We supply mountain huts and building sites that have no road, and we want to replace helicopter lifts with a battery-powered multirotor cargo drone.
We will fly the fleet with our own crews and pay for every repair ourselves.

1. Quantity: 100 aircraft a year.
2. Payload: 100 kg, slung underneath, with at least 600 mm of clear height below the hooking points.
3. Fifteen minutes of hover with full load. Our chargers serve lithium packs of 66.6 V nominal, and our field generator allows for a loaded hover at 32 kW at most.
4. All turning rotors stay inside a circle of 4.2 m, the size of our landing pads.
5. For transport it packs into a space 2.1 m long, 1.2 m wide and 1.3 m high in our vans.
6. Two people make it ready to fly in ten minutes, with no loose parts to lose in the grass.
7. With its batteries out it weighs no more than 100 kg, so that four people can carry it. One battery weighs no more than 12 kg and is changed without tools.
8. If one motor fails, the loaded aircraft can still land under control. If more fails, it still comes down slowly. A person standing beside it can shut off all rotors.
9. It takes a landing at twice its own weight, with the load already set down.
10. It works in drizzle and dust, from 0 to 40 °C.
11. A damaged arm is exchanged in the field within an hour, with hand tools.
12. Price aim: 60,000 euros without batteries.

The maker should be an ordinary light-airframe or machinery builder: machining, sheet and tube work, welding, composites, plastics, casting and electronics, in house or from regular suppliers.

# The design

**What 100 kg asks of the rotors**

I set a mass budget of 106.8 kg with batteries, so the loaded aircraft weighs 206.8 kg, or 2,029 N. For control it needs about twice that in thrust.

The pad decides how the rotors are spread. I take 48 inch propellers (1,219 mm), because large, slow rotors keep hover power down. Eight single rotors in a ring, 1,263 mm apart, would need 1,263 / sin 22.5° + 1,219 = 4,519 mm, which is more than the pad. Four arms with two rotors each would fit, but each rotor would then lift 254 N and ask 15.3 N m of a motor rated at 12.

Six arms with an upper and a lower rotor solve both. The rotor axes lie on a 2,565 mm circle, the turning blades stay within about 3.8 m, and the closest blade tips pass 44 mm apart. Each pod lifts 338 N in hover.

**Motor torque, with and without a failure**

The propellers sit directly on bought outrunners of 60 rpm/V, rated at 12 N m and 24 N m peak. Two 6002 bearings carry each shaft.

- Loaded hover takes 10.2 N m, 85% of the rating.
- Full thrust, estimated at 715 N a pod, takes 21.5 N m. Six pods then give 4,290 N, 2.1 times the weight.
- If one motor stops, its partner must carry the pod: at most 2 x 10.2 = 20.4 N m, or 21.7 N m at the estimated mass below. That is under the peak by only a tenth and far over the rating, so the pilot must land at once.

The lower propellers are of opposite hand, so that the torques of a pair cancel.

**Folding arms that are longer than the legs are high**

Folding every arm down would be simplest. The side arms reach 835 mm from hinge pin to rotor axis, though, and the frame's middle is only 753 mm above the floor. They have to fold along the body.

Folded flat, the front and rear arms would meet. I cant their pins by 18°, so the front pods rise by (835 x sin 100° + 50) x sin 18° = 270 mm and the rear pods sink as much. The 50 mm come from the pin's place beside the tube. Rubber-lined clips on the side beams hold them. The nose and tail arms are only 546 mm long and do fold down. Two friction brakes, each of 4 x 0.3 x 1.8 kN x 16.5 mm = 36 N m, hold them against an estimated 34 N m of weight, a thin margin that must be tested. A falling pod can crush a hand, so each of these arms needs a catch that holds it open. That need is missed: still to be worked out is a catch that snaps in by itself beside the brake, bears the whole 34 N m and is let go with the hands clear of the fold.

**A joint without play**

An over-centre latch would be quicker, but 0.1 mm of play across a 66 mm joint becomes more than 1 mm at the rotor. Instead, fork and tongue each end in a half shell, and a threaded sleeve (M58 x 2) wedges both together on a 4° cone. Home, the sleeve still has 2 mm to go, so it follows wear. It stays on its tube when open.

At peak thrust a side arm bends with 715 N x 0.835 m = 597 N m. The tongue's thinnest ring, at the thread relief, sees 113 MPa even if the sleeve helps nothing. The relief is a notch, though, and its fatigue life is still to be worked out. Forks, tongues and sleeves are 7075-T6, machined and hard anodised, since crews work the cone and thread at every transport. The 50 x 46 mm carbon tube sees 535 N m / 3,480 mm³ = 154 MPa where it leaves the tongue. The tube supplier must confirm that.

**A body that can be cut rather than moulded**

A moulded carbon shell would be lighter, but its tools would be spread over only 100 aircraft a year, and a crack would cost the operator the whole body. The price aim settles it: two 3.04 mm decks of 6061-T6, 66 mm apart, over 9.53 mm beams, cross members and spars, all laser-cut.

An arm root puts 666 N m / 66 mm = 10 kN into each deck. Screws in clearance holes would slip, so dowels carry it, under the sheet's yield of 276 MPa:

- two of 8 mm at each side block: 10,000 / (2 x 8 x 3.04) = 206 MPa
- four of 6 mm at each pair of spars: 137 MPa

Each dowel hole is reamed through both pieces in the frame jig. The price is that decks, spars and root blocks become a marked set.

Covers are vacuum-formed ASA, which needs one simple tool each. Trays and the avionics cover are folded 5052. Only small pieces, such as rubber feet and the nylon tees of the landing gear, get moulds.

Hands grip the cut edges of decks, side beams, trays, avionics cover and leg sockets, so these are deburred before coating.

**Pods and blades**

A milled clamp grips each tube between its two motors. Each motor stands on a milled mount that runs inboard under its controller, where the rotor's air cools the fins. Side cheeks and an end plate tie the two mounts together.

Blades pivot on 8 mm shoulder bolts held in double shear between yoke and strap. For transport a strap binds them to the tube.

**Legs**

Two bent hoops of 28.6 mm tube stand in welded sockets, joined by two cross braces. With about 120 kg landing at twice its weight, each foot takes 590 N, 203 mm to the side of its flange. Without any help from the braces, the leg sees about 100 MPa where it leaves the socket. On two feet that doubles, and the socket's weld, softer than the tube, has yet to be calculated for it.

**Power, leads and stopping**

Four packs of 44 Ah hold 11.7 kWh. Two sealed splitters, joined by copper bars, feed three arms each, with a 125 A fuse for every controller against 117 A at full thrust. That is 7% to spare, so the fuse's holding time in 40 °C heat has to be checked on its curve.

Power and signal leads run inside the arm tubes. Each loom has 130 mm of slack in the body, and a fold draws 93 mm at most. Rubber bushes line the rims that it bends over.

The main switches stay on only while one of two separate run lines is live. The stop button breaks both, and a single blown fuse cannot drop the aircraft. For worse failures there is a bought parachute. It pulls on an ear on each side beam, not on the sheet-metal cover: 10 kN / (8 x 9.53) = 131 MPa, even if one leg takes it all. Beyond 28° of roll the bridle lies on the can's rim, where a thin edge could cut it, so the can's mouth has a polished aluminium collar of 5 mm radius. The can's wall ends inside the collar, and there the bridle meets only the round. Beyond 53° of pitch a leg lies on a front pack's top edge instead, 122 mm ahead of the ear's hole and 91 mm above it. That edge is still square and must be rounded.

**Assembly and exchange**

Beams and power parts go on the bottom deck first, then the roots, the top deck and the dowels. Legs follow, then complete arms on their pins. Avionics, trays, covers and packs come last. Arm plugs are reached from below through hatches, so, with its sleeve run back, an arm comes off with its pin, two plugs and a lead grip, plus the brake on nose and tail.

**Check against the brief**

- 100 a year: not shown. The processes suit it, but shop hours and the supply of 1,200 motors a year have to be worked out.
- Payload 100 kg: to be tested. At the estimated mass below, hover takes 90% of the motors' rating. Height below the eyes: met, 680 mm.
- Hover time: 0.8 x 11.7 kWh / 33.6 kW = 16.7 minutes, to be tested.
- Hover power: 460 A x 66.6 V = 30.6 kW at the mass budget, but missed at the estimated mass below: 30.6 x (219.9 / 206.8)^1.5 = 33.6 kW. At least 219.9 - 206.8 x (32 / 30.6)^(2/3) = 6.8 kg must come off frame, pods and packs, and 6.8 + 4 x 2 = 14.8 kg if the packs weigh 12 kg each; smaller packs cost spare hover time. That only just reaches 32 kW on paper, so the draw must then be measured. Thin mountain air and heat raise it further: the buyer must be asked for the highest landing site, and the sum redone for it.
- Rotor circle: met, 3.8 m.
- Transport space: met on the layout, 1.83 x 1.00 x 1.15 m.
- Ten minutes to open: to be tested. Each sleeve takes 15.5 turns. No part comes loose.
- Carried mass: met, 67 kg by budget and about 80 kg by the estimate below. Packs: change without tools met, by thumb screws and latched plugs; mass to be tested, since the stated 10 kg is optimistic for their capacity.
- One motor out: not shown. How long a motor bears 21.7 N m at 40 °C, and what is left for control, must be worked out and then tested.
- Parachute, rated 220 kg: missed with packs of 12 kg, otherwise to be tested. Adding up the pieces gives about 119.9 kg against the budget of 106.8, which leaves no margin. Mass is the first thing to bring down. With packs of 12 kg the loaded aircraft weighs 219.9 + 4 x 2 = 227.9 kg, and 227.9 - 14.8 = 213.1 kg once it is light enough for the generator. The unit can carry that, but with only 3% to spare the finished aircraft must be weighed. The sink speed isn't shown: the parachute's maker must state it for that mass.
- Shut-off from beside the aircraft: missed with the button. It sits on the body, behind the turning blades, so it is safe to reach only while they stand. Turning rotors have to be stopped over the parachute unit's own radio channel, which is to be tested. The crew need a hand-held stop that opens the main switches without firing the parachute, and that neither a stray signal nor a wrong press can trip in flight.
- Hard landing, weather and one-hour arm exchange: to be tested.
- Price: not costed. Cut sheet, formed covers and bought drives serve it.

Other weak spots: a damaged deck, spar or root block cannot simply be swapped between aircraft, so its repair in the frame jig needs a procedure and a price. The parachute's bridle has yet to be pull-tested over the can's collar and over the front packs' top edges, once these are rounded.

The model that follows is still without the lighter build, the catches of the nose and tail arms, the packs' rounded edges and the hand-held stop. All hold up its release, as does the bridle's pull test: the lighter build for the generator's and the parachute's sake, the others for people's.

design.py (build123d, millimetres) builds the pieces and their assembly, and ends with product, the parts list, where each made piece names the folder of its shop programs. Its other words: bodies: what moves as one, the first standing still; joins: how the copies of a body hold; joints: a tree, each at 0 in the pose drawn; stops: copies that meet at the end of a range; cables: drawn only; order: each copy with the way it comes from, and how far; show: about six seconds of the product at work; carries: the load of its use; yearly: how many are made in a year; spec: the ratings, loads, sizes and flows of such a product; drives: what moves each axis; tools: tool points with their payload; balances: it walks, flies, swims or balances; tolerances: datums, sizes and fits that matter, by piece. Part 1 of 4:

FILE: design.py
"""Six-arm coaxial cargo drone, 100 kg class. The nose points to -y and the aircraft's left is +x."""
import math
from collections import defaultdict
from functools import cache
from itertools import product as grid
from typing import NamedTuple

from build123d import *


INCH = 25.4
SIDES = (1, -1)
PITCH = {3: 0.5, 4: 0.7, 5: 0.8, 6: 1, 8: 1.25, 16: 1.5}
CLEAR = {3: 3.4, 4: 4.5, 5: 5.5, 6: 6.6, 8: 9}
CLINCH_HOLE = {4: 5.4, 6: 8.7}  # seats of self-clinching nuts


def sin(degrees):
    return math.sin(math.radians(degrees))


def cos(degrees):
    return math.cos(math.radians(degrees))


def tan(degrees):
    return math.tan(math.radians(degrees))


# Rotor pattern
WHEELBASE = 2565
SIDE_BEARING = 29.5  # of the four side rotors from the cross axis
SIDE_SWEEP, SIDE_CANT, SIDE_ARM = 13, 18, 835  # the last from the hinge pin to the rotor axis
SIDE_FOLD = 100
DIHEDRAL, DIHEDRAL_Y = 7, 400  # nose and tail arms rise from this point of the frame's middle plane
CENTRE_BLOCK_AT, CENTRE_HINGE_AT = 192, 343  # along the arm from that point
CENTRE_ARM = (WHEELBASE / 2 - DIHEDRAL_Y) / cos(DIHEDRAL) - CENTRE_HINGE_AT
TUBE_D, TUBE_BORE = 50, 46
BOND = 0.1  # epoxy line round a carbon tube
TUBE_SEAT, TUBE_PLUG = TUBE_D + 2 * BOND, TUBE_BORE - 2 * BOND

# Frame: two decks with beams between them
MID, GAP = 753, 66  # middle plane above the floor, and clear height between the decks
FLOOR, ROOF = MID - GAP / 2, MID + GAP / 2
DECK_T, BAR_T, DECK_HALF = 3.04, 9.53, 225
DECK_TOP, DECK_UNDER = ROOF + DECK_T, FLOOR - DECK_T
DECK_EDGE = [(DECK_HALF, 376), (249, 390), (231, 470)]
TOP_TIP, BOTTOM_TIP = [(178, 470), (172, 506), (98, 558)], [(198, 470), (194, 508), (110, 567), (52, 582)]  # under the covers
BEAM_X, BEAM_HALF, BEAM_RIM, WINDOW_R = 217, 380, 8, 4
BEAM_WINDOWS = [(133, 180), (194, 244), (260, 300), (324, 366)]
BEAM_SCREWS_Y = (-100, -56, 56, 100)
RIB_W, RIB_T, RIB_Y = 12, 1.9, (187, 318)  # ribs stand here, and at the cross members
CROSS_Y, CROSS_HALF = (-252, -125, 125, 252), BEAM_X - BAR_T / 2
CROSS_WINDOWS, CROSS_WINDOW_H = [(-33, 33), (47, 113), (132, 192)], 52
CROSS_SCREW_X, CROSS_SCREW_Z = 123, 24
SPAR_X, SPAR_KNEE = GAP / 2 + BAR_T / 2, 470  # two spars carry each centre arm
SPAR_FROM, SPAR_TO = CROSS_Y[-1] + BAR_T / 2, 584
SPAR_WINDOWS = [(288, 352), (368, 432), (448, 512)]
SPAR_SCREWS_TOP, SPAR_SCREWS_BOTTOM = (275, 360, 440), (275, 360, 440, 520)
SPAR_DOWEL_D, SPAR_DOWELS = 6, (298, 400)  # four in each deck take a centre arm's 10 kN of shear, at 137 MPa in the sheet
TAB_L, TAB_H, TAB_PLAY = 20, 2.7, 0.3  # two tabs locate each bar in the bottom deck
BEAM_TABS, CROSS_TABS, SPAR_TABS = (-220, 220), (-165, 165), (318, 480)
STANDOFF_AF, STANDOFF_X, STANDOFF_Y = 0.375 * INCH, 200, (156, 220)
EYE_X, EYE_Y, EYE_SHANK, EYE_WASHER_T = 188, 282, 20, 2  # DIN 580 M8, 95 kg each at 45 degrees; the rings face the load
DECK_SCREW, TAPPED_DEEP = 5, 12

# Root blocks
BLOCK_L, BLOCK_W, BLOCK_R, BLOCK_BORE = 60, 76, 9, 44
BLOCK_SCREWS = list(grid((-10, -30, -50), (-25, 25)))
# The frame is screwed together bare in its jig, and a stepped reamer makes each dowel's hole through both pieces at once; they are marked as a set.
# When the set goes together again, its screws stay slack until the dowels have drawn the holes in line, and are tightened after them.
# A dowel goes in last, from outside, down to the floor of its seat. Its full diameter then passes the whole deck: 5 kN bear at 205 MPa
DOWEL_D, DOWEL_FIT, DOWEL_DEEP, DOWEL_L = 8, 0.02, 11, {"deck": 16, "spar": 20}  # the seat is so much under the pin's size, the hole so much over
SIDE_DOWELS, CENTRE_DOWELS = [(-20, 15), (-40, -15)], [(-20, 25), (-40, -25)]  # two take each face's 10 kN of shear
EDGE_BUSH_WALL, EDGE_BUSH_L = 2, 12  # rounded rubber on every rim that the leads bend over
SPIGOT_D, SPIGOT_L, SPIGOT_PLAY = 56, 45, 0.1
COLLAR_D, COLLAR_L, STUB_SEAT = 62, 18, 48
RADIAL_SCREWS, RADIAL_AT = 5, 11

# Fold joint: x along the tube from the pin's plane, y toward the pin
BARREL_D, BARREL_L, SHORT_BARREL_L = 66, 66, 26
SEAM_AT, SEAM_W, SEAM_DEEP = -44, 1.5, 0.5
PLUG_L, PLUG_BORE = 60, 38  # of the centre fork, inside its tube
FERRULE_D, FERRULE_L, FERRULE_SCREWS_AT = 58, 18, 10  # keeps the tube's end from splitting over that plug
PIN_D, PIN_Y, PIN_THREAD = 8, 43, 11  # ISO 7379 shoulder screw
BUSH_D, BUSH_L = 10, 12  # two wrapped bushes to ISO 3547
EAR_R, EAR_BACK, EAR_SPAN, EAR_GAP, EAR_EDGE, ROOT_R = 9, 12, 50, 26, 6, 8.5
CONE_FROM, CONE_ANGLE, LOCK_L, END_PLAY = 10, 4, 42, 0.3  # the sleeve wedges both half shells together on this self-locking cone
LOCK_THREAD, LOCK_PITCH, SHOULDER_AT, RELIEF_W, THREAD_TO, TONGUE_L = 58, 2, 48, 4.15, 80, 87  # M58 x 2
THREAD_UNDER, CREST_UNDER, THREAD_OVER = 0.2, 0.08, 0.15  # tongue and sleeve are cut so far off the basic profile: 6g and 6H once hard anodised, 0.25 of play
TAKE_UP = 2  # the sleeve is home with its mouth so far from the tongue's eye; clear of every shoulder, it follows the cone as it wears
LIP_FROM, TUBE_FROM, FOLD_STOP, HEEL_L = 5, 8, 105, 7  # the tube stops on a lip in the tongue
KEY_AT, KEY_ANGLE, KEY_TOP, KEY_L, KEY_HOLE = 30, 36, 31, 8, 5.1  # two M5 set screws clock the tube and back up its bond
SLEEVE_D, SLEEVE_FROM, SLEEVE_TAPER, SLEEVE_NECK, SLEEVE_TO = 74, CONE_FROM + TAKE_UP, 74, 91, 98
SLEEVE_TAIL_D, SLEEVE_NECK_D, SLEEVE_BORE_TO, SLEEVE_MOUTH = 62, 57, TONGUE_L + TAKE_UP, TUBE_D + 0.4
FLUTES, FLUTE_R, FLUTE_DEEP, FLUTE_FROM = 8, 9, 0.8, 24
SPANNER_AT, SPANNER_D, SPANNER_DEEP = 68, 5, 4  # two holes for a pin spanner
ORING_CORD, GROOVE_FROM, GROOVE_D, GROOVE_W = 2, 44, 58.1, 2.5  # O-ring 58 x 2 on the tongue, bare when the sleeve is run back
UNLOCK = (LOCK_L + 1 - SLEEVE_FROM) / LOCK_PITCH * 360  # the sleeve is then off its thread, and 1 clear of the fork's half shell

# Brake of the nose and tail folds. A bolt in the fork runs in two slotted quadrants on the tongue, and disc springs press a washer on each of
# their four faces: 4 x 0.3 x 1.8 kN x 16.5 = 36 N m. The arm's weight asks 34 N m at most, so it stays where it is let go
BRAKE_R, BRAKE_ANGLE, BRAKE_EAR_BACK, BRAKE_BOLT_L = 16.5, 198, 24, 80  # the bolt's place about the pin, with the arm open
BRAKE_WASHER_D, BRAKE_WASHER_BORE, BRAKE_WASHER_T = 16, 6.2, 3
BRAKE_SPRING_D, BRAKE_SPRING_T, BRAKE_STACK = 12.5, 3 * 0.7, 6.6  # DIN 2093 A 12.5, three packs of three, 7.2 free
QUADRANT_T, QUADRANT_RIM, QUADRANT_SPARE, QUADRANT_SCREW = 1.9, 4.5, 2, (5, 24.5)  # the slot outruns the fold by so many degrees
QUADRANT_Z, SEAT_TOP, LONG_PIN_L = EAR_SPAN / 2 + BRAKE_WASHER_T, 30.5, 60  # the quadrants lie on two seats of the tongue

# Pod: x outward along the tube from the rotor axis
POD_END, CLAMP_D, CLAMP_FROM, CLAMP_BORE = 50, 58, -52, TUBE_D + 0.05
CLAMP_L, CLAMP_W, CLAMP_H, SLIT, CLAMP_RECESS = 50, 72, 60, 2, (24, 34, 6)
PINCH_X, PINCH_Y, PINCH_SEAT, TWIST_X = 18.5, 30.5, 12, -40
RAIL_SCREW_X, RAIL_SCREW_Z = 8, 23.5
MOUNT_LOW, MOUNT_TOP, MOUNT_W, MOUNT_WAIST, MOUNT_PLAY = 18, 36, 84, (-56, -72), 0.1
SHELF_W, SHELF_END, SHELF_CHANNEL, MOUNT_VENT_D = 62, -192, 42, 36
CABLE_SLOT, CABLE_SLOT_W, TUBE_SLOT_W = (-174, -116), 24, 20  # through shelf and tube
SLOT_BUSH_FROM, SLOT_COLLAR = 18.5, 3  # a rubber bush lines the tube's slot, and the shelf shuts its collar in
STAY_AT, STAY_T, STAY_SQUEEZE = -236, 12, 1  # a foam disc holds the loom in the tube's middle
CHEEK_T, CHEEK_X, CHEEK_Z, CHEEK_EAR, CHEEK_H = 1.9, (-168, -122), 26, 6, 44
END_T, END_W, END_H, END_SCREW_Y, END_SCREW_Z = 4.76, 54, 76, 18, 33
LAMP_THREAD, BEZEL_D, BEZEL_T, LENS_D, LENS_H, BEZEL_TEETH = 16, 58, 8, 44, 13, 24
LAMP_STUD, LAMP_NUT_AF, LAMP_NUT_T = END_T + 7, 22, 5
RAIL_GROOVE_Z, RAIL_GROOVE_W, RAIL_GROOVE_DEEP = 31, 2, 1
ESC_TO, ESC_H, ESC_COWL, ESC_SEAM, ESC_LID_SCREWS = -98, 26, 18, 6, (-156, -112)
ESC_FINS, ESC_FIN_PITCH, ESC_PANEL = 6, 8, (34, 46, 1)
ESC_SCREWS = list(grid((-182, -104), (-14, 14)))
PHASE_PLUG, PHASE_PLUG_DEEP = (36, 20, 12), 16
TIE_D, TIE_W, TIE_AT = 60, 20, -214  # a strap to bind the folded blades, wound on the tube for flight

# Motor: z from its mounting face
BELL_D, BELL_FROM, BELL_SHOULDER, BELL_TOP, BELL_BOSS_D, BELL_VENTS = 120, 5, 48, 54, 48, 12
BASE_D, BASE_T, BASE_VENTS = 100, 4, 12
STATOR_D, STATOR_FROM, STATOR_H, STATOR_TEETH, MAGNETS = 111, 15, 22, 36, 42
HUB_D, HUB_TOP, SHAFT_D, BEARING_D, BEARING_W, BEARINGS_AT = 40, 42, 15, 32, 9, (5, 33)  # two 6002
MOTOR_SCREWS = list(grid((-21, 21), (-21, 21)))
PROP_SCREWS = list(grid((-11, 11), (-11, 11)))
TERMINAL_X, TERMINAL_Z, PHASE_PITCH = -68, 11, 11

# Propeller
PROP_D, PIVOT, ROOT_D, ROOT_T, PILOT_H = 48 * INCH, 34, 32, 12, 3
YOKE_T, YOKE_W, YOKE_SINK, FRICTION_D, FRICTION_T, STRAP_T, STRAP_W = 12.5, 34, 7.5, 26, 1, 4.76, 26
PIVOT_SHOULDER, PIVOT_THREAD, PIVOT_SEAT = 25, 8, 4  # the shoulder is let into the yoke and fits the strap, so it works in double shear
YOKE_ZONE, STRAP_ZONE = 0.03, 0.05  # position tolerances of the pivots' holes, so that straps and yokes interchange
STRAP_AT = ROOT_T + 2 * FRICTION_T
# Three disc springs DIN 2093 B 16 in series, 3.15 free and 2.24 fitted, press with 380 N: 1.4 N m of friction, and a blade's weight asks 0.5
SPRING_D, SPRING_T, SPRING_STACK = 16, 0.6, PIVOT_SHOULDER - PIVOT_SEAT - STRAP_AT - STRAP_T
SWING_AHEAD, SWING_BACK = {1: 149, -1: 137}, {1: 131, -1: 135}  # upper and lower blades, until they meet yoke, strap or the other blade
# Place along the chord, half thickness and camber line, each as a share of its whole
AEROFOIL = [(0.03, 0.24, 0.14), (0.12, 0.41, 0.51), (0.3, 0.5, 0.94), (0.65, 0.34, 0.83)]
# radius, chord, leading edge ahead of the pivot line, pitch angle, thickness, camber in percent, rise
BLADE_ROWS = [(42, 27, 13.5, 0, 11, 0, 0), (64, 34, 15, 5, 11.5, 0, 0), (95, 60, 19, 16, 11, 3, 0), (135, 86, 23, 20, 9.5, 5.5, 0), (200, 84, 24, 18, 8, 5.5, 1),
              (300, 73, 22, 14, 6.4, 5.5, 2), (420, 59, 18, 10.5, 4.8, 5.5, 4), (525, 45, 13, 8.5, 3.6, 5.5, 5), (580, 32, 6, 7.5, 2.6, 5.5, 6),
              (PROP_D / 2, 12, -8, 7, 1.4, 5.5, 6)]

# Landing gear
LEG_D, LEG_WALL, BEND_R = 1.125 * INCH, 2.1, 57  # inch tube
LEAN, FOOT_D, FOOT_L, FOOT_Y, FOOT_RIBS = 16, 48, 66, 380, 4
SPLAY = math.degrees(math.atan(sin(LEAN)))  # each leg leans as far along the aircraft as across it
LEG_TILT = math.degrees(math.acos(cos(LEAN) * cos(SPLAY)))
FLANGE_T, FLANGE_W, FLANGE_SCREW = 6.35, 54, 19
LEG_X, LEG_Y = BEAM_X - FLANGE_SCREW, 330
SKID_Z, KNEE_Y, ARCH_Y, ARCH_H = FOOT_D / 2, 296, 142, 156
SOCKET_D, SOCKET_WALL, SOCKET_L, LEG_SHORT, LEG_BOLT_AT = 1.375 * INCH, 3, 66, 8, 48
BRACE_D, BRACE_WALL, BRACE_Z, BRACE_SHORT = 0.875 * INCH, 1.6, 420, 22  # inch tube
TEE_WALL, TEE_L, TEE_BRANCH, TEE_EAR_D, TEE_GAP, TEE_PILOT = 3, 44, 58, 9, 0.25, 2.4
TEE_EAR_T, TEE_PILOT_L, TEE_PILOT_BOSS = 5, 8.5, 6.5  # the base's bosses take the whole thread
TEE_BOLT_AT, TEE_BOSS_D, TEE_BOSS_H = 46, 11, 14.25  # a cross bolt takes the brace's pull
TEE_SEAM_AT, TEE_SEAM_W, TEE_SEAM_DEEP = 52.5, 1.5, 0.8
TEE_ANGLE = math.degrees(math.acos(cos(SPLAY) * sin(LEAN)))

# Arm clips
CLIP_T, CLIP_WEB, CLIP_RIB, CLIP_BASE, CLIP_WALL, CLIP_JAW = 24, 4, 4, 52, 6, 20
LINER_D, LINER_MOUTH = 58, 47  # 60 Shore A
CLIP_Y, CLIP_SCREW = 76, 17

# Packs, trays, bridge and parachute
PACK_W, PACK_L, PACK_TOP, PACK_Y, PACK_SEAM = 213, 235, MID + 142, (-240, 335), 1
TRAY_T, TRAY_R, TRAY_H, TRAY_PLAY, TRAY_SCREWS = 1.9, 2, 41, 3, list(grid((-100, 100), (-55, 55)))
TRAY_WINDOW_Z, PAD_L, PAD_W = (12, 33), 214, 16
CUSHION_SIZE, CUSHION_Y, CUSHION_FITTED = (420, 12, 3), 100, 2  # sponge strips under the packs
TRAY_Z = DECK_TOP + DECK_T
PACK_Z = TRAY_Z + TRAY_T + CUSHION_FITTED
TOE_X, TOE_W, TOE_L, TOE_H, TOE_WEDGE = 57, 30, 6, 12, 15  # two wedge toes draw the pack down in the tray's outer wall
LATCH_Z, LATCH_GAP, LATCH_L, LATCH_SPARE = 25, 14, 25, 3  # a thumb screw drives them home: its tip bears in a cone, its head stays clear
HANDLE_L, HANDLE_Z, HANDLE_OUT = 170, (40, 60), 5  # a flat carrying strap on the inner face
TRAY_Y = (PACK_Y[0] + LATCH_GAP / 2, PACK_Y[1] - LATCH_GAP / 2)
BRIDGE_T, BRIDGE_R, BRIDGE_W, BRIDGE_L, BRIDGE_TOP, BRIDGE_Y = 1.9, 2, 310, 166, MID + 118, 38
BRIDGE_FOOT, BRIDGE_SEAM, BRIDGE_RELIEF, BRIDGE_SCREWS = 22, 0.4, 1, [*grid((-168, 168), (-60, 60)), *grid((-70, 70), (-96, 96))]
CAN_D, CAN_LID_D, CAN_LID_T, CAN_TOP, CAN_SCREWS = 200, 206, 7, MID + 308, list(grid((-50, 50), (-50, 50)))
CAN_COLLAR_R = 5  # of the smooth collar round the can's mouth, which is no wider than the lid
CAN_GLAND_AT, CAN_GLAND, CAN_CHANNEL = (72, 20), (12, 8), (44, 12, 32)  # the firing lead's way out; the bridle's channel: wide, proud and up from the floor
# The bridge carries only the can. The bridle's two legs, 5 kN each at a 5 g opening and each good for both, are shackled in the open to an ear on
# each side beam, over the load. They lie on break ties, and rise to the lid in a rip-open channel on the can's back. Drawn taut they pass no sheet
# edge, and clear the can to 28 degrees of roll and the packs to 53 of pitch; past that a leg lies on the round collar, or on a front pack's top
# edge, which must still be rounded, until the pull has righted the aircraft
ANCHOR_Y, ANCHOR_R, ANCHOR_UP, ANCHOR_FLANK, ANCHOR_NOTCH = 0, 12, 15, 35, 31  # a fifth cross member ties the ears together
SHACKLE_D, SHACKLE_GAP, SHACKLE_L, SHACKLE_EYE, BRIDLE_D = 8, 16, 32, 17, 8

# Covers: y outward from the middle of the aircraft
COVER_WALL, COVER_R, COVER_DRAFT, COVER_LOW, COVER_SILL, COVER_WASHER_T = 2.15, 7, 3, MID - 22, MID + 39.5, 1
NOSE_PLAN = [(62, 590), (108, 561), (188, 502), (192, 386)]  # at the lower edge, inside the edge radius
TAIL_PLAN = [(62, 590), (110, 563), (196, 505), (198, 468)]
COVER_STEP, COVER_NOTCH_W, COVER_NOTCH_Z, COVER_NOTCH_R = 494, 98, MID + 67, 14
CHEEK_CENTRE, CHEEK_R = (60, 465, MID - 84), 185
LUG_W, LUG_H, LUG_L, LUG_SCREW_Z = 0.5 * INCH, 1.75 * INCH, 18, 34

# Power. A splitter's y points away from the middle of the aircraft
SPLITTER_IN, SPLITTER_W, SPLITTER_BACK, SPLITTER_FACE, SPLITTER_H, SPLITTER_SCREW_X = 30, 200, -25, 27, 54, 70  # the first from the packs' inner faces
STEP_W, STEP_END, STEP_H, TERMINAL_Y = 72, -53, 18, -39
BOSS_SIZE, BOSS_TOP, INLET_X, INLET_Y = (46, 30), DECK_TOP + 2, 74, -3
PACK_PLUG, PACK_PLUG_Z, PACK_SOCKET, INLET_PLUG, INLET_SOCKET = (56, 48, 22), 87, (44, 18, 16), (40, 30, 18), (34, 18, 22)
PACK_LEAD_D, PACK_LEAD_PITCH = 13, 15  # each pole is a free loop 160 long, which lets the pack's plug out by 30 while the other stays in
BUS_X, BUS_W, BUS_T, BUS_END, BUS_SLEEVE_T, BUS_SHRINK, BUS_WASHER_T = 20, 0.75 * INCH, 0.25 * INCH, 11, 1, 0.04, 2
HOOD_WALL, HOOD_H, HOOD_LAP, HOOD_BARRIER = 2, 20, 4, 12
PLUG_COLUMN, PLUG_ROW, PLUG_SIZE, PLUG_DEEP = 80, 6.5, (26, 34, 12), 10
PLUG_GRIP = 0.04  # a plug's oversize in its socket
FRONT_HATCH, SPAR_HATCH = ((-104, 104), (-232, -146)), ((-26, 26), (272, 380))  # the arm plugs are reached from below
POWER_D, SIGNAL_D, SUPPLY_D, PHASE_D = 6.5, 3, 2, 6
LANE, SIGNAL_LANE = 3.3, 8.2  # an arm's four power leads lie in a square, like poles across from each other, and a signal lead on each side
GRIP_T, GRIP_SQUEEZE = 10, 0.6
LOOP_R, LOOP_X, LOOP_Y, WAVE_R = 25, (136, 68), (286, 338), 23  # these store 130 of slack, and a fold draws 63 to 93

# Avionics. What lies at the nose end lies at the tail end too, turned half round about the hub
HUB_SIZE, HUB_T, HUB_POST, RISER_H, STUD_L = (160, 84), 1.6, 8, 20, 5
DAMPERS, HUB_SCREWS = list(grid((-43, 43), (-30, 30))), [(-72, -18), (72, -18)]
SHELF_SIZE, SHELF_T, DAMPER_D, DAMPER_H = (100, 74), 4.76, 14, 14  # 0.22 kg on 4 x 0.5 N/mm: 15 Hz, under the rotors' 23 Hz and the blades' 46 Hz
ESC_SOCKETS, SWITCH_SOCKET, SUPPLY_SOCKET, LINK_SOCKET, GNSS_SOCKET = (-27.5, -16.5, -5.5, 5.5, 16.5, 27.5), 54, -54, 68, -68
HARNESS_X, STOP_SOCKETS = 58, [(-72, 5), (-72, 20)]
SERVICE_Y, SERVICE_Z, STOP_LANES, FIRE_LANE = -25, (30, 50), (-104, -116), 140  # loops that let the bridge be held 130 up while its leads are plugged in
LEAD_SLOT_Y, LEAD_SLOT, SEAL_LAP, SEAL_T = 58, (152, 8), 5, 2
LEAD_LANE_X, LEAD_LANE_Z, SPLITTER_LEAD_Z = 145, FLOOR + 52, FLOOR + 46
STOP_Y, STOP_Z, STOP_THREAD, STOP_STUD, STOP_L, STOP_TRAVEL = 30, DECK_TOP + SERVICE_Z[1], 16, 14, 24, 4  # on the bridge's right wall, facing the open side
CONVERTER_AT, CONVERTER_SIZE = (-160, 62), (70, 36, 20)
GNSS_Y, MAST_H, GNSS_LEAD = {-1: -470, 1: 512}, 70, (20, 10)  # on the centre line, 18 under the packs' tops: these hide the sky to 9 and 17 degrees
MAST_TAB = (30, 522)  # the top deck reaches out between the spars
GROMMET_HOLE, GROMMET_D, GROMMET_BORE, GROMMET_LIP = 9.5, 13, 6, 2
RADIO_AT, AERIAL_X, AERIAL_D, AERIAL_L, CAMERA_Y = (120, 500), 26, 9, 45, -560


class Drilled(NamedTuple):
    """A hole from `at` along a direction. Tapped holes are drawn at their thread's major diameter."""
    at: tuple
    along: tuple
    d: float
    depth: float
    kind: str = "plain"  # plain, blind, reamed (through), seated (reamed blind), tapped (blind) or threaded (through)
    sink: float = 0  # diameter of a 90 degree countersink


UP, DOWN = (0, 0, 1), (0, 0, -1)
LOW = (Align.CENTER, Align.CENTER, Align.MIN)


def core_depth(hole):
    """A blind thread's core is drilled three pitches deeper."""
    return hole.depth + 3 * PITCH[hole.d] if hole.kind == "tapped" else hole.depth


def drill(holes):
    """Cuts the holes from the part being built."""
    tools = []
    for hole in holes:
        mouth = Plane(hole.at, z_dir=hole.along)
        tools.append(Solid.make_cylinder(hole.d / 2, hole.depth, mouth))
        if hole.kind == "tapped":
            tools.append(Solid.make_cylinder((hole.d - PITCH[hole.d]) / 2, core_depth(hole), mouth))
        if hole.sink:
            tools.append(Solid.make_cone(hole.sink / 2, hole.d / 2, (hole.sink - hole.d) / 2, mouth))
    add(tools, mode=Mode.SUBTRACT)


def threads(holes):
    """The tapped holes of a bought unit, as the product lists them."""
    return [{"male": False, "d": h.d, "pitch": PITCH[h.d], "from": h.at, "to": Vector(h.at) + Vector(h.along) * h.depth} for h in holes]


def male(d, start, end, pitch=None):
    return {"male": True, "d": d, "pitch": pitch or PITCH[d], "from": start, "to": end}


def radial(x, radius, angle):
    """Mouth and direction of a hole toward the x axis."""
    return (x, radius * cos(angle), radius * sin(angle)), (0, -cos(angle), -sin(angle))


def rod(d, start, end, mode=Mode.ADD):
    """A round feature along the x axis."""
    with Locations(Plane.YZ.offset(start)):
        Cylinder(d / 2, end - start, align=LOW, mode=mode)


def slab(xs, ys, zs, mode=Mode.ADD):
    """A block between three pairs of planes."""
    with Locations((min(xs), min(ys), min(zs))):
        Box(*(abs(b - a) for a, b in (xs, ys, zs)), align=Align.MIN, mode=mode)


def window(xs, ys, radius=WINDOW_R):
    """Cuts a rounded opening from the sketch being drawn."""
    with Locations((sum(xs) / 2, sum(ys) / 2)):
        RectangleRounded(abs(xs[1] - xs[0]), abs(ys[1] - ys[0]), radius, mode=Mode.SUBTRACT)


def pierce(points, d):
    """Cuts round holes from the sketch being drawn."""
    with Locations(*[tuple(p)[:2] for p in points]):
        Circle(d / 2, mode=Mode.SUBTRACT)


def both_sides(half):
    """An outline from its half at +x."""
    return [*half, *[(-x, y) for x, y in reversed(half)]]


def spot(frame, x=0, y=0, z=0):
    return (frame * Pos(x, y, z)).position


def way(frame, x=0, y=0, z=0):
    return spot(frame, x, y, z) - frame.position


def carried(holes, frame):
    """The same holes, given in another frame."""
    return [hole._replace(at=tuple(spot(frame, *hole.at)), along=tuple(way(frame, *hole.along))) for hole in holes]


# ---------------------------------------------------------------- Where arms, legs and clips lie

class Arm(NamedTuple):
    name: str
    base: Location  # on the tube's axis in the hinge pin's plane, x outward and z up
    hinge: Location
    block: Location
    length: float
    end: int  # -1 at the nose, 1 at the tail
    side: int

    @property
    def pod(self):
        return self.base * Pos(self.length, 0, 0)


def side_arm(name, side, end, pin_side, block_roll):
    """The front pair folds back and up, the rear pair forward and down."""
    out = Vector(side * cos(SIDE_SWEEP), end * sin(SIDE_SWEEP), 0)
    rotor = Vector(side * WHEELBASE / 2 * cos(SIDE_BEARING), end * WHEELBASE / 2 * sin(SIDE_BEARING), MID)
    base = Location(Plane(rotor - out * SIDE_ARM, out, UP))
    return Arm(name, base, base * Rot(X=pin_side), base * Pos(-BARREL_L, 0, 0) * Rot(X=block_roll), SIDE_ARM, end, side)


def centre_arm(name, end):
    """Nose and tail arms fold down; their joint is fitted the other way round, with the sleeve on a stub."""
    start = Location(Plane((0, end * DIHEDRAL_Y, MID), (0, end * cos(DIHEDRAL), sin(DIHEDRAL)), (0, -end * sin(DIHEDRAL), cos(DIHEDRAL))))
    base = start * Pos(CENTRE_HINGE_AT, 0, 0)
    return Arm(name, base, base * Rot(X=270) * Rot(Y=180), start * Pos(CENTRE_BLOCK_AT, 0, 0) * Rot(X=90), CENTRE_ARM, end, 0)


ARMS = [centre_arm("nose", -1), side_arm("front left", 1, -1, SIDE_CANT, 0), side_arm("rear left", 1, 1, 180 + SIDE_CANT, 180),
        centre_arm("tail", 1), side_arm("rear right", -1, 1, -SIDE_CANT, 180), side_arm("front right", -1, -1, 180 - SIDE_CANT, 0)]
SIDE_ARMS = [arm for arm in ARMS if arm.side]
STOWED = ARMS[1].hinge * Pos(0, PIN_Y, 0) * Rot(Z=SIDE_FOLD) * Pos(0, -PIN_Y, 0)
STOWED_WAY = way(STOWED, x=1)
CLIP_SEAT = STOWED.position + STOWED_WAY * ((-CLIP_Y - STOWED.position.Y) / STOWED_WAY.Y)
CLIP_TILT = math.degrees(math.atan(STOWED_WAY.Z / STOWED_WAY.Y))
CLIP_OUT, CLIP_RISE = CLIP_SEAT.X - BEAM_X - BAR_T / 2, (CLIP_SEAT.Z - MID) / cos(CLIP_TILT)


def clip_frame(side, end):
    """On the side beam's face, x outward and y toward the stowed tube."""
    across = Vector(0, end * sin(CLIP_TILT), -end * cos(CLIP_TILT))
    seat = Vector(side * CROSS_HALF + side * BAR_T, end * CLIP_Y, MID - end * (CLIP_SEAT.Z - MID))
    return Location(Plane(seat - across * CLIP_RISE, (side, 0, 0), Vector(side, 0, 0).cross(across)))


LEG_TOP_Z = DECK_UNDER - FLANGE_T
HOOP_H = (LEG_TOP_Z - SKID_Z) / cos(LEAN)


def leg_frame(side, end):
    """At the flange's underside, z down the leg and x level."""
    return Location(Plane((side * LEG_X, end * LEG_Y, LEG_TOP_Z), (side, -end, 0), (side * sin(LEG_TILT) * cos(45), end * sin(LEG_TILT) * cos(45), -cos(LEG_TILT))))


def hoop_frame(side):
    """On the skid's axis, x along it and y up the legs."""
    return Location(Plane((side * (LEG_X + HOOP_H * sin(LEAN)), 0, SKID_Z), (0, side, 0), (side * cos(LEAN), 0, sin(LEAN))))


def flange_screws(side, end):
    """The first goes into the side beam, the others into standoffs."""
    return [(side * (LEG_X + a * FLANGE_SCREW), end * (LEG_Y + b * FLANGE_SCREW)) for a, b in ((1, -1), (-1, -1), (-1, 1))]


BRACE_AT = spot(leg_frame(1, 1), z=(LEG_TOP_Z - BRACE_Z) / cos(LEG_TILT))
STANDOFFS = [*[(s * STANDOFF_X, e * y) for s, e, y in grid(SIDES, SIDES, STANDOFF_Y)], *[p for s, e in grid(SIDES, SIDES) for p in flange_screws(s, e)[1:]]]


def lug_frame(side, end):
    """On the bottom deck, x square to the cover's cheek, with the origin on the cheek's inside."""
    a, b = (Vector(side * x, end * y, FLOOR) for x, y in (NOSE_PLAN if end < 0 else TAIL_PLAN)[1:3])
    out = Vector(side * abs(b.Y - a.Y), end * abs(b.X - a.X), 0).normalized()
    return Location(Plane(a + (b - a) * 0.3 + out * ((COVER_R - COVER_WALL) / cos(COVER_DRAFT) + (COVER_LOW - FLOOR) * tan(COVER_DRAFT)), out, UP))


def pack_frame(side, end):
    """Under the pack's middle, y toward the middle of the aircraft. It lies against the tray's outer wall."""
    return Pos(side * (PACK_W + PACK_SEAM) / 2, PACK_Y[end > 0], PACK_Z) * Rot(Z=180 * (end > 0))


def splitter_frame(end):
    """On the bottom deck, y toward that end of the aircraft."""
    return Pos(0, PACK_Y[end > 0] - end * (PACK_L / 2 + SPLITTER_IN), FLOOR) * Rot(Z=180 * (end < 0))


def hub_frame(end):
    """On the top deck under the hub, y toward that end of the aircraft."""
    return Pos(0, BRIDGE_Y, DECK_TOP) * Rot(Z=180 * (end < 0))


def converter_frame(end):
    return hub_frame(end) * Pos(*CONVERTER_AT, FLOOR - DECK_TOP)


BUS_ENDS = [spot(splitter_frame(e), y=TERMINAL_Y).Y for e in SIDES]
BUS_Y, BUS_SPAN = sum(BUS_ENDS) / 2, BUS_ENDS[0] - BUS_ENDS[1]


# ---------------------------------------------------------------- Frame

def deck_screws(top):
    """Screws that hold a deck to beams, cross members, spars, standoffs and root blocks. The bridge's rear foot takes the place of two."""
    points = [(s * BEAM_X, y) for s, y in grid(SIDES, BEAM_SCREWS_Y)]
    points += [(s * CROSS_SCREW_X, y) for s, y in grid(SIDES, (*CROSS_Y, ANCHOR_Y)) if not (top and y == CROSS_Y[2])]
    points += [(s * SPAR_X, e * y) for s, e, y in grid(SIDES, SIDES, SPAR_SCREWS_TOP if top else SPAR_SCREWS_BOTTOM)]
    points += [tuple(spot(arm.block, x, y))[:2] for arm in SIDE_ARMS for x, y in BLOCK_SCREWS]
    if top:
        return points + STANDOFFS + [flange_screws(s, e)[0] for s, e in grid(SIDES, SIDES)]
    return points + STANDOFFS[:8]


def dowel_seat(at, along, d):
    return Drilled(at, along, d - DOWEL_FIT, DOWEL_DEEP, "seated")


def dowel_hole(at, d, thickness):
    return Drilled(at, DOWN, d + DOWEL_FIT, thickness, "reamed")


SPAR_DOWEL_PLACES = [(s * SPAR_X, e * y) for s, e, y in grid(SIDES, SIDES, SPAR_DOWELS)]


def side_dowel_places(arm):
    return [tuple(spot(arm.block, x, y))[:2] for x, y in SIDE_DOWELS]


def deck_dowel_holes():
    return [*[dowel_hole((x, y, DECK_T), DOWEL_D, DECK_T) for arm in SIDE_ARMS for x, y in side_dowel_places(arm)],
            *[dowel_hole((x, y, DECK_T), SPAR_DOWEL_D, DECK_T) for x, y in SPAR_DOWEL_PLACES]]


def deck_outline(tip):
    half = [*[(x, -y) for x, y in reversed(DECK_EDGE + tip)], *DECK_EDGE, *tip]
    with BuildSketch() as outline:
        Polygon(*both_sides(half), align=None)
        fillet(outline.vertices(), WINDOW_R)
    return outline.sketch


def tray_screws():
    return [(x, centre + y) for centre in TRAY_Y for x, y in TRAY_SCREWS]


def bridge_screws():
    return [(x, BRIDGE_Y + y) for x, y in BRIDGE_SCREWS]


def top_clinch_nuts():
    return tray_screws() + bridge_screws() + [(0, y) for y in GNSS_Y.values()]


def gnss_lead(end):
    """Where a receiver's lead passes the top deck."""
    return -end * GNSS_LEAD[0], GNSS_Y[end] - end * GNSS_LEAD[1]


def top_deck_holes():
    return [*[Drilled((x, BRIDGE_Y + y, DECK_T), DOWN, 3, DECK_T, "threaded") for x, y in DAMPERS + HUB_SCREWS],
            *[Drilled((x, y, DECK_T), DOWN, CLINCH_HOLE[4], DECK_T) for x, y in top_clinch_nuts()]]


@cache
def top_deck_blank():
    notch, root = SPAR_X + BAR_T / 2 + 8, SPAR_KNEE - 6
    with BuildSketch() as deck:
        add(deck_outline([*TOP_TIP, (notch, TOP_TIP[-1][1]), (notch, root), (MAST_TAB[0], root), MAST_TAB]))
        pierce(deck_screws(True), CLEAR[DECK_SCREW])
        pierce([gnss_lead(e) for e in SIDES], GROMMET_HOLE)
        with Locations(*[tuple(spot(splitter_frame(e), s * INLET_X, INLET_Y))[:2] for s, e in grid(SIDES, SIDES)]):
            RectangleRounded(BOSS_SIZE[0] + 1, BOSS_SIZE[1] + 1, WINDOW_R, mode=Mode.SUBTRACT)
        with Locations((0, BRIDGE_Y)):
            with GridLocations(0, 2 * LEAD_SLOT_Y, 1, 2):
                SlotOverall(*LEAD_SLOT, mode=Mode.SUBTRACT)
        for s in SIDES:
            window((s * (CROSS_HALF - 1), s * (DECK_HALF + 10)), (ANCHOR_Y - ANCHOR_NOTCH, ANCHOR_Y + ANCHOR_NOTCH), 2)
        for s, e in grid(SIDES, SIDES):  # lightening
            window((s * 124, s * 184), (e * 148, e * 234), 12)
            window((s * 116, s * 164), (e * 272, e * 356), 12)
    return deck.sketch


def make_top_deck():
    with BuildPart() as deck:
        extrude(top_deck_blank(), DECK_T)
        drill(top_deck_holes() + deck_dowel_holes())
    return deck.part


CAMERA_SCREWS = [(s * 22, CAMERA_Y) for s in SIDES]
CONVERTER_SCREWS, RADIO_SCREWS = [(s * 41, 0) for s in SIDES], [(s * 12, 0) for s in SIDES]


def unit_screws():
    """M3 screws of camera, converters and radio."""
    converters = [tuple(spot(converter_frame(e), x, y))[:2] for e in SIDES for x, y in CONVERTER_SCREWS]
    return CAMERA_SCREWS + converters + [(RADIO_AT[0] + x, RADIO_AT[1] + y) for x, y in RADIO_SCREWS]


def splitter_screws():
    return [(s * SPLITTER_SCREW_X, splitter_frame(e).position.Y) for s, e in grid(SIDES, SIDES)]


@cache
def bottom_deck_blank():
    with BuildSketch() as deck:
        add(deck_outline(BOTTOM_TIP))
        pierce(deck_screws(False) + [p for s, e in grid(SIDES, SIDES) for p in flange_screws(s, e)], CLEAR[DECK_SCREW])
        pierce([(s * EYE_X, e * EYE_Y) for s, e in grid(SIDES, SIDES)], CLEAR[8])
        pierce(splitter_screws() + [spot(lug_frame(s, e), -LUG_L / 2 - 1) for s, e in grid(SIDES, SIDES)], CLEAR[4])
        pierce(unit_screws(), CLEAR[3])
        pierce([(RADIO_AT[0] + s * AERIAL_X, RADIO_AT[1]) for s in SIDES], AERIAL_D + 1)
        with Locations(*grid((-BEAM_X, BEAM_X), BEAM_TABS), *[(s * SPAR_X, e * y) for s, e, y in grid(SIDES, SIDES, SPAR_TABS)]):
            Rectangle(BAR_T + TAB_PLAY, TAB_L + TAB_PLAY, mode=Mode.SUBTRACT)
        with Locations(*grid(CROSS_TABS, (*CROSS_Y, ANCHOR_Y))):
            Rectangle(TAB_L + TAB_PLAY, BAR_T + TAB_PLAY, mode=Mode.SUBTRACT)
        window(*FRONT_HATCH, 12)
        window(FRONT_HATCH[0], (splitter_frame(1).position.Y + SPLITTER_FACE + 2, CROSS_Y[-1] - 10), 8)
        for e in SIDES:
            window(SPAR_HATCH[0], [e * y for y in SPAR_HATCH[1]], 12)
        for s, e in grid(SIDES, SIDES):  # lightening and drainage
            window((s * 56, s * 150), (e * 272, e * 380), 12)
            window((s * 124, s * 184), (e * 142, e * 234), 12)
    return deck.sketch


def make_bottom_deck():
    with BuildPart() as deck:
        extrude(bottom_deck_blank(), DECK_T)
        drill(deck_dowel_holes())
    return deck.part


def tabs(places):
    """Adds tabs to the lower edge of the bar being drawn."""
    with Locations(*[(x, -GAP / 2) for x in places]):
        Trapezoid(TAB_L, TAB_H, 85, align=(Align.CENTER, Align.MIN), rotation=180)


def edge_threads(xs, sides=SIDES):
    """Threads in the upper and lower edge of a bar that stands between the decks."""
    return [Drilled((x, s * GAP / 2, 0), (0, -s, 0), DECK_SCREW, TAPPED_DEEP, "tapped") for x, s in grid(xs, sides)]


def clip_screws():
    """On the left side beam: along it, and above its middle."""
    points = [spot(clip_frame(1, end), y=s * CLIP_SCREW) for end, s in grid(SIDES, SIDES)]
    return [(p.Y, p.Z - MID) for p in points]


ANCHOR_EYE = GAP / 2 + DECK_T + ANCHOR_UP


def side_beam_holes():
    through = [(y, s * CROSS_SCREW_Z) for y, s in grid((*CROSS_Y, ANCHOR_Y), SIDES)] + clip_screws()
    return [*edge_threads([*BEAM_SCREWS_Y, *[flange_screws(1, e)[0][1] for e in SIDES]]),
            *[Drilled((x, y, BAR_T / 2), DOWN, CLEAR[5], BAR_T) for x, y in through],
            Drilled((ANCHOR_Y, ANCHOR_EYE, BAR_T / 2), DOWN, SHACKLE_D + 0.5, BAR_T),
            *[Drilled((e * x, s * CROSS_SCREW_Z, BAR_T / 2), DOWN, 5, BAR_T, "threaded") for x, e, s in grid(RIB_Y, SIDES, SIDES)]]


def side_beam_blank():
    """Its ear takes the parachute's pull: the whole 10 kN bear at 131 MPa on the shackle's pin."""
    neck, rise = ANCHOR_R * cos(ANCHOR_FLANK), ANCHOR_R * sin(ANCHOR_FLANK)
    foot = GAP / 2 - ANCHOR_EYE
    with BuildSketch() as beam:
        Rectangle(2 * BEAM_HALF, GAP)
        tabs(BEAM_TABS)
        with Locations((ANCHOR_Y, ANCHOR_EYE)):
            Polygon(*both_sides([(neck + (rise - foot) * tan(ANCHOR_FLANK), foot), (neck, rise)]), align=None)
            Circle(ANCHOR_R)
        for (a, b), s in grid(BEAM_WINDOWS, SIDES):
            window((s * a, s * b), (BEAM_RIM - GAP / 2, GAP / 2 - BEAM_RIM))
    return beam.sketch


def make_side_beam():
    with BuildPart() as beam:
        extrude(side_beam_blank(), BAR_T / 2, both=True)
        drill(side_beam_holes())
    return beam.part


def beam_rib_blank():
    with BuildSketch() as rib:
        RectangleRounded(RIB_W, GAP - 1, 1.5)
        pierce([(0, s * CROSS_SCREW_Z) for s in SIDES], CLEAR[5])
    return rib.sketch


def make_beam_rib():
    with BuildPart() as rib:
        extrude(beam_rib_blank(), RIB_T)
    return rib.part


def cross_member_holes():
    ends = [Drilled((s * CROSS_HALF, e * CROSS_SCREW_Z, 0), (-s, 0, 0), 5, TAPPED_DEEP, "tapped") for s, e in grid(SIDES, SIDES)]
    return edge_threads([s * CROSS_SCREW_X for s in SIDES]) + ends


def cross_member_blank():
    with BuildSketch() as member:
        Rectangle(2 * CROSS_HALF, GAP)
        tabs(CROSS_TABS)
        for a, b in {tuple(sorted((s * a, s * b))) for (a, b), s in grid(CROSS_WINDOWS, SIDES)}:
            window((a, b), (-CROSS_WINDOW_H / 2, CROSS_WINDOW_H / 2))
    return member.sketch


def make_cross_member():
    with BuildPart() as member:
        extrude(cross_member_blank(), BAR_T / 2, both=True)
        drill(cross_member_holes())
    return member.part


def on_spar(along, up):
    """A point given on the centre block, as it lies on the spar."""
    reach = CENTRE_BLOCK_AT + along
    return DIHEDRAL_Y + reach * cos(DIHEDRAL) - up * sin(DIHEDRAL), reach * sin(DIHEDRAL) + up * cos(DIHEDRAL)


def spar_holes():
    return [*edge_threads(SPAR_SCREWS_TOP, [1]), *edge_threads(SPAR_SCREWS_BOTTOM, [-1]),
            *[Drilled((*on_spar(x, y), BAR_T / 2), DOWN, CLEAR[5], BAR_T) for x, y in BLOCK_SCREWS]]


def spar_dowel_holes():
    return [*[dowel_hole((*on_spar(x, y), BAR_T / 2), DOWEL_D, BAR_T) for x, y in CENTRE_DOWELS],
            *[dowel_seat((x, s * GAP / 2, 0), (0, -s, 0), SPAR_DOWEL_D) for x, s in grid(SPAR_DOWELS, SIDES)]]


def spar_blank():
    with BuildSketch() as spar:
        Polygon((SPAR_FROM, -GAP / 2), (SPAR_TO - 8, -GAP / 2), on_spar(-1, -BLOCK_W / 2), on_spar(-1, BLOCK_W / 2 - 3),
                on_spar(-BLOCK_L, BLOCK_W / 2 - 3), (SPAR_KNEE, GAP / 2), (SPAR_FROM, GAP / 2), align=None)
        tabs(SPAR_TABS)
        for xs in SPAR_WINDOWS:
            window(xs, (-18, 18), 10)
    return spar.sketch


def make_spar():
    with BuildPart() as spar:
        extrude(spar_blank(), BAR_T / 2, both=True)
        drill(spar_holes() + spar_dowel_holes())
    return spar.part


def standoff_holes():
    return [Drilled((0, 0, 0), UP, 5, 14, "tapped"), Drilled((0, 0, GAP), DOWN, 5, 14, "tapped")]


def make_standoff():
    with BuildPart() as post:
        with BuildSketch():
            RegularPolygon(STANDOFF_AF / 2, 6, major_radius=False)
        extrude(amount=GAP)
        drill(standoff_holes())
    return post.part


def block_holes(first, radius):
    """Six threads in each seating face, and a ring of threads round the nose."""
    seats = [Drilled((x, y, s * GAP / 2), (0, 0, -s), DECK_SCREW, TAPPED_DEEP, "tapped") for (x, y), s in grid(BLOCK_SCREWS, SIDES)]
    return seats + [Drilled(*radial(RADIAL_AT, radius, first + k * 360 / RADIAL_SCREWS), 4, 7, "threaded") for k in range(RADIAL_SCREWS)]


def block_dowel_seats(dowels):
    return [dowel_seat((x, y, s * GAP / 2), (0, 0, -s), DOWEL_D) for (x, y), s in grid(dowels, SIDES)]


def barrel_angles():
    return [(k + 0.5) * 360 / RADIAL_SCREWS for k in range(RADIAL_SCREWS)]


def side_block_holes():
    return block_holes(SIDE_CANT + barrel_angles()[0], SPIGOT_D / 2)


def centre_block_holes():
    return block_holes(0, COLLAR_D / 2)


def make_side_block():
    with BuildPart() as block:
        with BuildSketch(Plane.YZ):
            RectangleRounded(BLOCK_W, GAP, WINDOW_R)
        extrude(amount=-BLOCK_L)
        rod(SPIGOT_D - SPIGOT_PLAY, 0, SPIGOT_L)
        rod(BLOCK_BORE, -BLOCK_L, SPIGOT_L, Mode.SUBTRACT)
        chamfer(block.faces().sort_by(Axis.X)[-1].edges(), 0.8)
        drill(side_block_holes() + block_dowel_seats(SIDE_DOWELS))
    return block.part

def make_centre_block():
    with BuildPart() as block:
        with BuildSketch(Plane.YZ):
            RectangleRounded(BLOCK_W, GAP, BLOCK_R)
        extrude(amount=-BLOCK_L)
        rod(COLLAR_D, 0, COLLAR_L)
        rod(BLOCK_BORE, -BLOCK_L, COLLAR_L, Mode.SUBTRACT)
        rod(TUBE_SEAT, -STUB_SEAT, COLLAR_L, Mode.SUBTRACT)
        chamfer(block.faces().sort_by(Axis.X)[-1].edges(), 0.8)
        drill(centre_block_holes() + block_dowel_seats(CENTRE_DOWELS))
    return block.part


# ---------------------------------------------------------------- Fold joints

def lug_section(shell, width, height, blend):
    """Seen along the tube: a shell with a lug toward the pin, blended at its roots."""
    with BuildSketch() as section:
        Circle(shell / 2)
        Rectangle(height, width, align=(Align.MIN, Align.CENTER))
        fillet([v for v in section.vertices() if 0 < v.X < shell / 2 and abs(v.Y) > 1], blend)
    return section.sketch


def fork_pin_hole():
    return [Drilled((0, PIN_Y, EAR_SPAN / 2), DOWN, PIN_D, EAR_SPAN, "reamed")]


def barrel_holes():
    return [Drilled(*radial(RADIAL_AT - BARREL_L, BARREL_D / 2, a), CLEAR[4], 7) for a in barrel_angles()]


def cone_d(x):
    """Diameter of the lock's cone."""
    return BARREL_D - 2 * (x - CONE_FROM) * tan(CONE_ANGLE)


def turned(profile):
    """Revolves (x, diameter) points about the x axis."""
    with BuildSketch() as section:
        Polygon(*[(x, d / 2) for x, d in profile], align=None)
    revolve(section.sketch, Axis.X)


def shell_profile():
    """The fork's half shell as (x, diameter), from its tip."""
    return [(LOCK_L, cone_d(LOCK_L) - 1.5), (LOCK_L - 0.8, cone_d(LOCK_L - 0.8)), (CONE_FROM, BARREL_D)]


def fork_head(length, ear_back):
    """Barrel, two ears round the pin, and the half shell that the sleeve wedges against the tongue."""
    with BuildPart() as head:
        turned([*shell_profile(), (0, BARREL_D), (0, TUBE_SEAT), (LOCK_L, TUBE_SEAT)])
        split(bisect_by=Plane.XZ)
        extrude(Plane.YZ * lug_section(BARREL_D, EAR_SPAN, PIN_Y + EAR_R, ROOT_R), -ear_back)
        rod(BARREL_D, -length, 0)
        slab((0, EAR_R), (PIN_Y - EAR_R, PIN_Y + EAR_R), (-EAR_SPAN / 2, EAR_SPAN / 2))
        corners = head.edges().filter_by(Axis.Z).filter_by_position(Axis.Y, PIN_Y - EAR_R, PIN_Y + EAR_R)
        fillet([edge for edge in corners if edge.center().Y > PIN_Y or edge.center().X > EAR_R / 2], EAR_EDGE)
        slab((-ear_back, EAR_R), (BARREL_D / 2, PIN_Y + EAR_R), (-EAR_GAP / 2, EAR_GAP / 2), Mode.SUBTRACT)
        drill(fork_pin_hole())
    return head.part


def cable_edge(fork, bore):
    """The rim that the leads bend over when the arm folds."""
    return fork.edges().filter_by(GeomType.CIRCLE).filter_by(lambda edge: abs(edge.radius - bore / 2) < 0.01).sort_by(Axis.X)[-1]


def make_side_fork():
    with BuildPart() as fork:
        add(fork_head(BARREL_L, EAR_BACK))
        rod(BLOCK_BORE, -BARREL_L, 0, Mode.SUBTRACT)
        rod(SPIGOT_D, -BARREL_L, SPIGOT_L + 1 - BARREL_L, Mode.SUBTRACT)
        chamfer([*fork.faces().sort_by(Axis.X)[0].edges(), cable_edge(fork, BLOCK_BORE)], 0.8)
        add(Pos(SEAM_AT, 0, 0) * Rot(Y=90) * ring(BARREL_D + 1, BARREL_D - 2 * SEAM_DEEP, SEAM_W), mode=Mode.SUBTRACT)
        drill(barrel_holes())
    return fork.part


def plug_holes():
    """Five screws through ferrule and tube clock the centre fork's plug and back up its bond."""
    return [Drilled(*radial(-SHORT_BARREL_L - FERRULE_SCREWS_AT, TUBE_PLUG / 2, a), 4, 5, "threaded") for a in barrel_angles()]


def round_pin(radius, angle):
    return radius * cos(angle), PIN_Y + radius * sin(angle)


BRAKE_AT = round_pin(BRAKE_R, BRAKE_ANGLE)


def brake_bolt_hole():
    return [Drilled((*BRAKE_AT, EAR_SPAN / 2), DOWN, CLEAR[6], EAR_SPAN)]


def make_centre_fork():
    with BuildPart() as fork:
        add(fork_head(SHORT_BARREL_L, BRAKE_EAR_BACK))
        rod(TUBE_PLUG, -SHORT_BARREL_L - PLUG_L, -SHORT_BARREL_L)
        rod(PLUG_BORE, -SHORT_BARREL_L - PLUG_L, 0, Mode.SUBTRACT)
        chamfer([*fork.faces().sort_by(Axis.X)[0].edges(), cable_edge(fork, PLUG_BORE)], 0.8)
        drill(plug_holes() + brake_bolt_hole())
    return fork.part


def ferrule_holes():
    return [Drilled(*radial(-SHORT_BARREL_L - FERRULE_SCREWS_AT, FERRULE_D / 2, a), CLEAR[4], (FERRULE_D - TUBE_BORE) / 2 + 1) for a in barrel_angles()]


def make_ferrule():
    with BuildPart() as ferrule:
        rod(FERRULE_D, -SHORT_BARREL_L - FERRULE_L, -SHORT_BARREL_L)
        rod(TUBE_SEAT, -SHORT_BARREL_L - FERRULE_L, -SHORT_BARREL_L, Mode.SUBTRACT)
        chamfer(ferrule.edges().filter_by(GeomType.CIRCLE), 0.5)
        drill(ferrule_holes())
    return ferrule.part


LUG_T = EAR_GAP - 0.2
RELIEF_D = LOCK_THREAD - 1.5 * LOCK_PITCH


def tongue_pin_hole():
    return [Drilled((0, PIN_Y, LUG_T / 2), DOWN, BUSH_D, LUG_T, "reamed")]


def key_holes():
    return [Drilled(*radial(KEY_AT, BARREL_D / 2, s * KEY_ANGLE), 5, (BARREL_D - TUBE_BORE) / 2 + 1, "threaded") for s in SIDES]


def knuckle_outline():
    """The tongue's eye. Its heel lands on the floor of the fork at the end of the fold."""
    seat, top = PIN_Y - BARREL_D / 2, PIN_Y + EAR_R + 4
    heel = [Vector(0, PIN_Y) + Vector(-reach, -seat).rotate(Axis.Z, -FOLD_STOP) for reach in (HEEL_L, 0)]
    with BuildSketch() as eye:
        Polygon((END_PLAY, 0), (CONE_FROM, 0), (CONE_FROM, PIN_Y + 6), (4, top - 3), heel[0], heel[1], (-6.5, PIN_Y - 5.5),
                (-3, PIN_Y - EAR_R), (END_PLAY, PIN_Y - EAR_R), align=None)
    return eye.sketch


def tongue_profile():
    """Turned outline as (x, diameter), from the split end: cone, the O-ring's groove, thread relief and thread."""
    land, groove_to, thread_from = cone_d(GROOVE_FROM), GROOVE_FROM + GROOVE_W, SHOULDER_AT + RELIEF_W
    return [(END_PLAY, BARREL_D), (CONE_FROM, BARREL_D), (GROOVE_FROM, land), (GROOVE_FROM, GROOVE_D), (groove_to, GROOVE_D), (groove_to, land),
            (SHOULDER_AT - 0.5, land), (SHOULDER_AT, land - 1), (SHOULDER_AT, RELIEF_D), (thread_from, RELIEF_D),
            (thread_from, LOCK_THREAD), (THREAD_TO - 1.5, LOCK_THREAD), (THREAD_TO, RELIEF_D), (TONGUE_L - 0.5, RELIEF_D), (TONGUE_L, RELIEF_D - 1)]


def tongue_section(seats):
    """The tongue's collar and lug, seen along the tube; on nose and tail with a seat for each quadrant."""
    if not seats:
        return lug_section(BARREL_D, LUG_T, PIN_Y - EAR_R, 2.5)
    with BuildSketch() as section:
        Circle(BARREL_D / 2)
        Rectangle(SEAT_TOP, 2 * QUADRANT_Z, align=(Align.MIN, Align.CENTER))
        Rectangle(PIN_Y - EAR_R, LUG_T, align=(Align.MIN, Align.CENTER))
        fillet(section.vertices().group_by(Axis.X)[0], ROOT_R)
        fillet(section.vertices().group_by(Axis.X)[-2].sort_by(Axis.Y)[1:3], 2.5)
    return section.sketch


def quadrant_threads():
    return [Drilled((*QUADRANT_SCREW, s * QUADRANT_Z), (0, 0, -s), 4, 9.5, "tapped") for s in SIDES]


def lock_tongue(seats):
    with BuildPart() as tongue:
        extrude(knuckle_outline(), LUG_T / 2, both=True)
        extrude(Plane.YZ.offset(END_PLAY) * tongue_section(seats), CONE_FROM - END_PLAY)
        turned([(END_PLAY, 0), *tongue_profile(), (TONGUE_L, 0)])
        rod(TUBE_BORE, END_PLAY, TONGUE_L, Mode.SUBTRACT)
        rod(TUBE_SEAT, END_PLAY, LIP_FROM, Mode.SUBTRACT)
        rod(TUBE_SEAT, TUBE_FROM, TONGUE_L, Mode.SUBTRACT)
        chamfer(tongue.faces().sort_by(Axis.X)[-1].inner_wires()[0].edges(), 0.5)
        slab((0, LOCK_L + END_PLAY), (-BARREL_D, 0), (-BARREL_D, BARREL_D), Mode.SUBTRACT)
        drill(tongue_pin_hole() + key_holes() + quadrant_threads() * seats)
    return tongue.part


def make_tongue():
    return lock_tongue(False)


def make_centre_tongue():
    return lock_tongue(True)


def quadrant_blank():
    """The hinge pin and a screw hold it on the tongue; the brake's bolt runs in its slot."""
    first, last = BRAKE_ANGLE - FOLD_STOP - QUADRANT_SPARE, BRAKE_ANGLE + QUADRANT_SPARE
    reach, beyond = BRAKE_R + BRAKE_WASHER_D / 2 - QUADRANT_RIM, 10
    with BuildSketch() as quadrant:
        with BuildLine():
            rim = CenterArc((0, PIN_Y), reach, first - beyond, last - first + 2 * beyond)
            Polyline(rim @ 1, QUADRANT_SCREW, rim @ 0)
        make_face()
        offset(amount=QUADRANT_RIM)
        with BuildLine(mode=Mode.PRIVATE):
            track = CenterArc((0, PIN_Y), BRAKE_R, first, last - first)
        SlotArc(track, CLEAR[6], mode=Mode.SUBTRACT)
        pierce([(0, PIN_Y)], PIN_D + 0.2)
        pierce([QUADRANT_SCREW], CLEAR[4])
    return quadrant.sketch


def make_quadrant():
    with BuildPart() as quadrant:
        extrude(quadrant_blank(), QUADRANT_T)
    return quadrant.part


def sleeve_outside():
    lip = SLEEVE_NECK + RELIEF_W
    return [(SLEEVE_FROM, SLEEVE_D - 2), (SLEEVE_FROM + 1, SLEEVE_D), (SLEEVE_TAPER, SLEEVE_D), (SLEEVE_NECK, SLEEVE_TAIL_D), (SLEEVE_NECK, SLEEVE_NECK_D),
            (lip, SLEEVE_NECK_D), (lip, SLEEVE_TAIL_D), (SLEEVE_TO - 1, SLEEVE_TAIL_D), (SLEEVE_TO, SLEEVE_TAIL_D - 2)]


SLEEVE_THREAD = (SHOULDER_AT + TAKE_UP, SLEEVE_BORE_TO - RELIEF_W)


def sleeve_inside():
    """From the mouth: the cone, a plain bore over the O-ring, thread M58 x 2 and its relief."""
    start, end = SLEEVE_THREAD
    return [(SLEEVE_FROM, cone_d(SLEEVE_FROM) + 1.5), (SLEEVE_FROM + 0.8, cone_d(SLEEVE_FROM + 0.8)), (LOCK_L, cone_d(LOCK_L)), (start, cone_d(LOCK_L)),
            (start, LOCK_THREAD), (end, LOCK_THREAD), (end, LOCK_THREAD + 0.6), (SLEEVE_BORE_TO, LOCK_THREAD + 0.6), (SLEEVE_BORE_TO, SLEEVE_MOUTH), (SLEEVE_TO, SLEEVE_MOUTH)]


def spanner_holes():
    """On the lands between the flutes."""
    return [Drilled(*radial(SPANNER_AT, SLEEVE_D / 2, side - 180 / FLUTES), SPANNER_D, SPANNER_DEEP, "blind") for side in (0, 180)]


def make_sleeve():
    with BuildPart() as sleeve:
        turned(sleeve_outside() + sleeve_inside()[::-1])
        with BuildSketch(Plane.YZ.offset(FLUTE_FROM)):
            with PolarLocations(SLEEVE_D / 2 + FLUTE_R - FLUTE_DEEP, FLUTES):
                Circle(FLUTE_R)
        extrude(amount=SLEEVE_TO, mode=Mode.SUBTRACT)
        drill(spanner_holes())
    return sleeve.part


# ---------------------------------------------------------------- Pods

def pod_clamp_holes():
    rails = [Drilled((a * RAIL_SCREW_X, b * CLAMP_W / 2, c * RAIL_SCREW_Z), (0, -b, 0), 4, 10, "tapped") for a, b, c in grid(SIDES, SIDES, SIDES)]
    return rails + [Drilled(*radial(TWIST_X, CLAMP_D / 2, 180), 4, 5, "threaded")]
